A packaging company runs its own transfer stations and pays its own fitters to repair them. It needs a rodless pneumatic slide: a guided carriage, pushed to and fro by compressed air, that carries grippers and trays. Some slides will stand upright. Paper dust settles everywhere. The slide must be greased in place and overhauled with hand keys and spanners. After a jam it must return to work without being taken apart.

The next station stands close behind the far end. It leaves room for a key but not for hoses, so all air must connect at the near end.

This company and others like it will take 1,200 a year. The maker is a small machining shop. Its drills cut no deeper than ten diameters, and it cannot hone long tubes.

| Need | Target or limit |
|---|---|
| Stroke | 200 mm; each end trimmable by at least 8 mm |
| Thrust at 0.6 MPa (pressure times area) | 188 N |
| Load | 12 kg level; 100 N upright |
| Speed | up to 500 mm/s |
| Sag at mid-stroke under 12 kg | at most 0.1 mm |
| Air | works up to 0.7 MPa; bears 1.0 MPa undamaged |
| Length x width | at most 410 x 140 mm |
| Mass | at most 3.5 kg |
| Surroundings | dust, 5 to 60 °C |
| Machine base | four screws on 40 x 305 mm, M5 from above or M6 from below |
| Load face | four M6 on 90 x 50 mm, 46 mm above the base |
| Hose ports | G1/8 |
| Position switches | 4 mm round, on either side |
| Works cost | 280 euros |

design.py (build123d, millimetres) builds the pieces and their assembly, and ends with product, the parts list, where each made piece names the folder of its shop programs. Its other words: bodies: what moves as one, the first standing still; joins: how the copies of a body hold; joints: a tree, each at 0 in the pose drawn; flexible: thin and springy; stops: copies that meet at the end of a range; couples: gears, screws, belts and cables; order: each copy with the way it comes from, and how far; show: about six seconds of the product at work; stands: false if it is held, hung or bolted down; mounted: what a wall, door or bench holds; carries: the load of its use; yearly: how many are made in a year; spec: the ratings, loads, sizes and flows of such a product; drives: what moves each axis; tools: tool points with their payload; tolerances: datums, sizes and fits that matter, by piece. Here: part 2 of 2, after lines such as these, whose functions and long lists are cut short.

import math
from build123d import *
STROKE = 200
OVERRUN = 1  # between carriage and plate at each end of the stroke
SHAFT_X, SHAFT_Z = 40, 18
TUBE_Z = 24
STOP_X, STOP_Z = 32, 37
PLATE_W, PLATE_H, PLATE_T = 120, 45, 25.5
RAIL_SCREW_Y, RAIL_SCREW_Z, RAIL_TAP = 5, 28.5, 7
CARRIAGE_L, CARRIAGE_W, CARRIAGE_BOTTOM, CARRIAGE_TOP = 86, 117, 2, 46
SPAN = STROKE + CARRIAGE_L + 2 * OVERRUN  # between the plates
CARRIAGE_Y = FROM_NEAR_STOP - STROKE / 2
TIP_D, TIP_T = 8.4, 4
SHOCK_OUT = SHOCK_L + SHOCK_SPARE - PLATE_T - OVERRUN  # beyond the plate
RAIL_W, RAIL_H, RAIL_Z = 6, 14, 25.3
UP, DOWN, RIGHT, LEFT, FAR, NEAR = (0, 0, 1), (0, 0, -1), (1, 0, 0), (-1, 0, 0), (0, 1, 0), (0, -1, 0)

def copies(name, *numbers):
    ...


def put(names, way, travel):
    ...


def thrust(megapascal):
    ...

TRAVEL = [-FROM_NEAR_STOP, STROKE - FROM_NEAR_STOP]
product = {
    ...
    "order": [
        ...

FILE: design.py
        # The carriage goes on over a cone that opens its scrapers. It pushes the piston to the far spigot,
        # is forced on until the stacks snap into register, and comes back
        put("@piston", NEAR, 160), put("@carriage", NEAR, 180), put("@spigot 1", NEAR, 30),
        # The near plate is held square against the disc spring, flush with the air shaft's end, until screw and clamp are tight
        put("@near plate", NEAR, 40), put("Shaft screw-1", NEAR, 30), put("Clamp screw-1", UP, 45),
        put("Switch rail-1", LEFT, 20), put(copies("Rail screw"), LEFT, 15),
        put("@stop 1", NEAR, 35), put("@stop 2", FAR, 35), put("Shock absorber-1", NEAR, 50), put("Shock absorber-2", FAR, 50),
        put(copies("Locknut", 1, 3), NEAR, 25), put(copies("Locknut", 2, 4), FAR, 25),
    ],
    "show": [{"move": {"stroke": TRAVEL[0]}, "seconds": 0.7}, {"move": {"stroke": TRAVEL[1]}, "seconds": 1.5}, {"move": {"stroke": TRAVEL[0]}, "seconds": 1.5},
             {"move": {"stroke": TRAVEL[1]}, "seconds": 1.2}, {"move": {"stroke": 0}, "seconds": 1.1}],
    "spec": {
        "grams": 3000,
        "size": [PLATE_W + RAIL_W, SPAN + 2 * (PLATE_T + SHOCK_OUT), CARRIAGE_TOP],
        "mates": [["Near plate-1", "G1/8"], ["Air shaft-1", "G1/8"], ["Carriage-1", "M6"]],
        "work": [{"drive": "piston", "by": "fluid", "out": "stroke", "travel": STROKE, "newtons": thrust(0.5), "rated": thrust(0.6)}],
        "loads": [{"in": "Tube-1", "bar": 10}, {"in": "Air shaft-1", "bar": 10}, {"on": "Carriage-1", "newtons": 120, "way": DOWN, "at": [0, CARRIAGE_Y, CARRIAGE_TOP]},
                  {"on": "Stop screw-1", "newtons": 1200, "way": NEAR, "at": [STOP_X, OVERRUN - TIP_T - SPAN / 2, STOP_Z]},  # the knock at the end of a stroke
                  {"on": "Switch rail-1", "newtons": 100, "way": RIGHT, "at": [-PLATE_W / 2 - RAIL_W, 0, RAIL_SCREW_Z]}],  # a hand
        "flows": [{"of": "air", "bar": 7, "in": [0, 2 - SPAN / 2 - PLATE_T, TUBE_Z], "out": [0, CARRIAGE_Y - CARRIAGE_L / 2, TUBE_Z], "bore": 4},
                  {"of": "air", "bar": 7, "in": [SHAFT_X, 2 - SPAN / 2 - PLATE_T, SHAFT_Z], "out": [0, CARRIAGE_Y + CARRIAGE_L / 2, TUBE_Z], "bore": 3}],
    },
    "stands": False,
    "mounted": ["Near plate-1", "Far plate-1"],
}
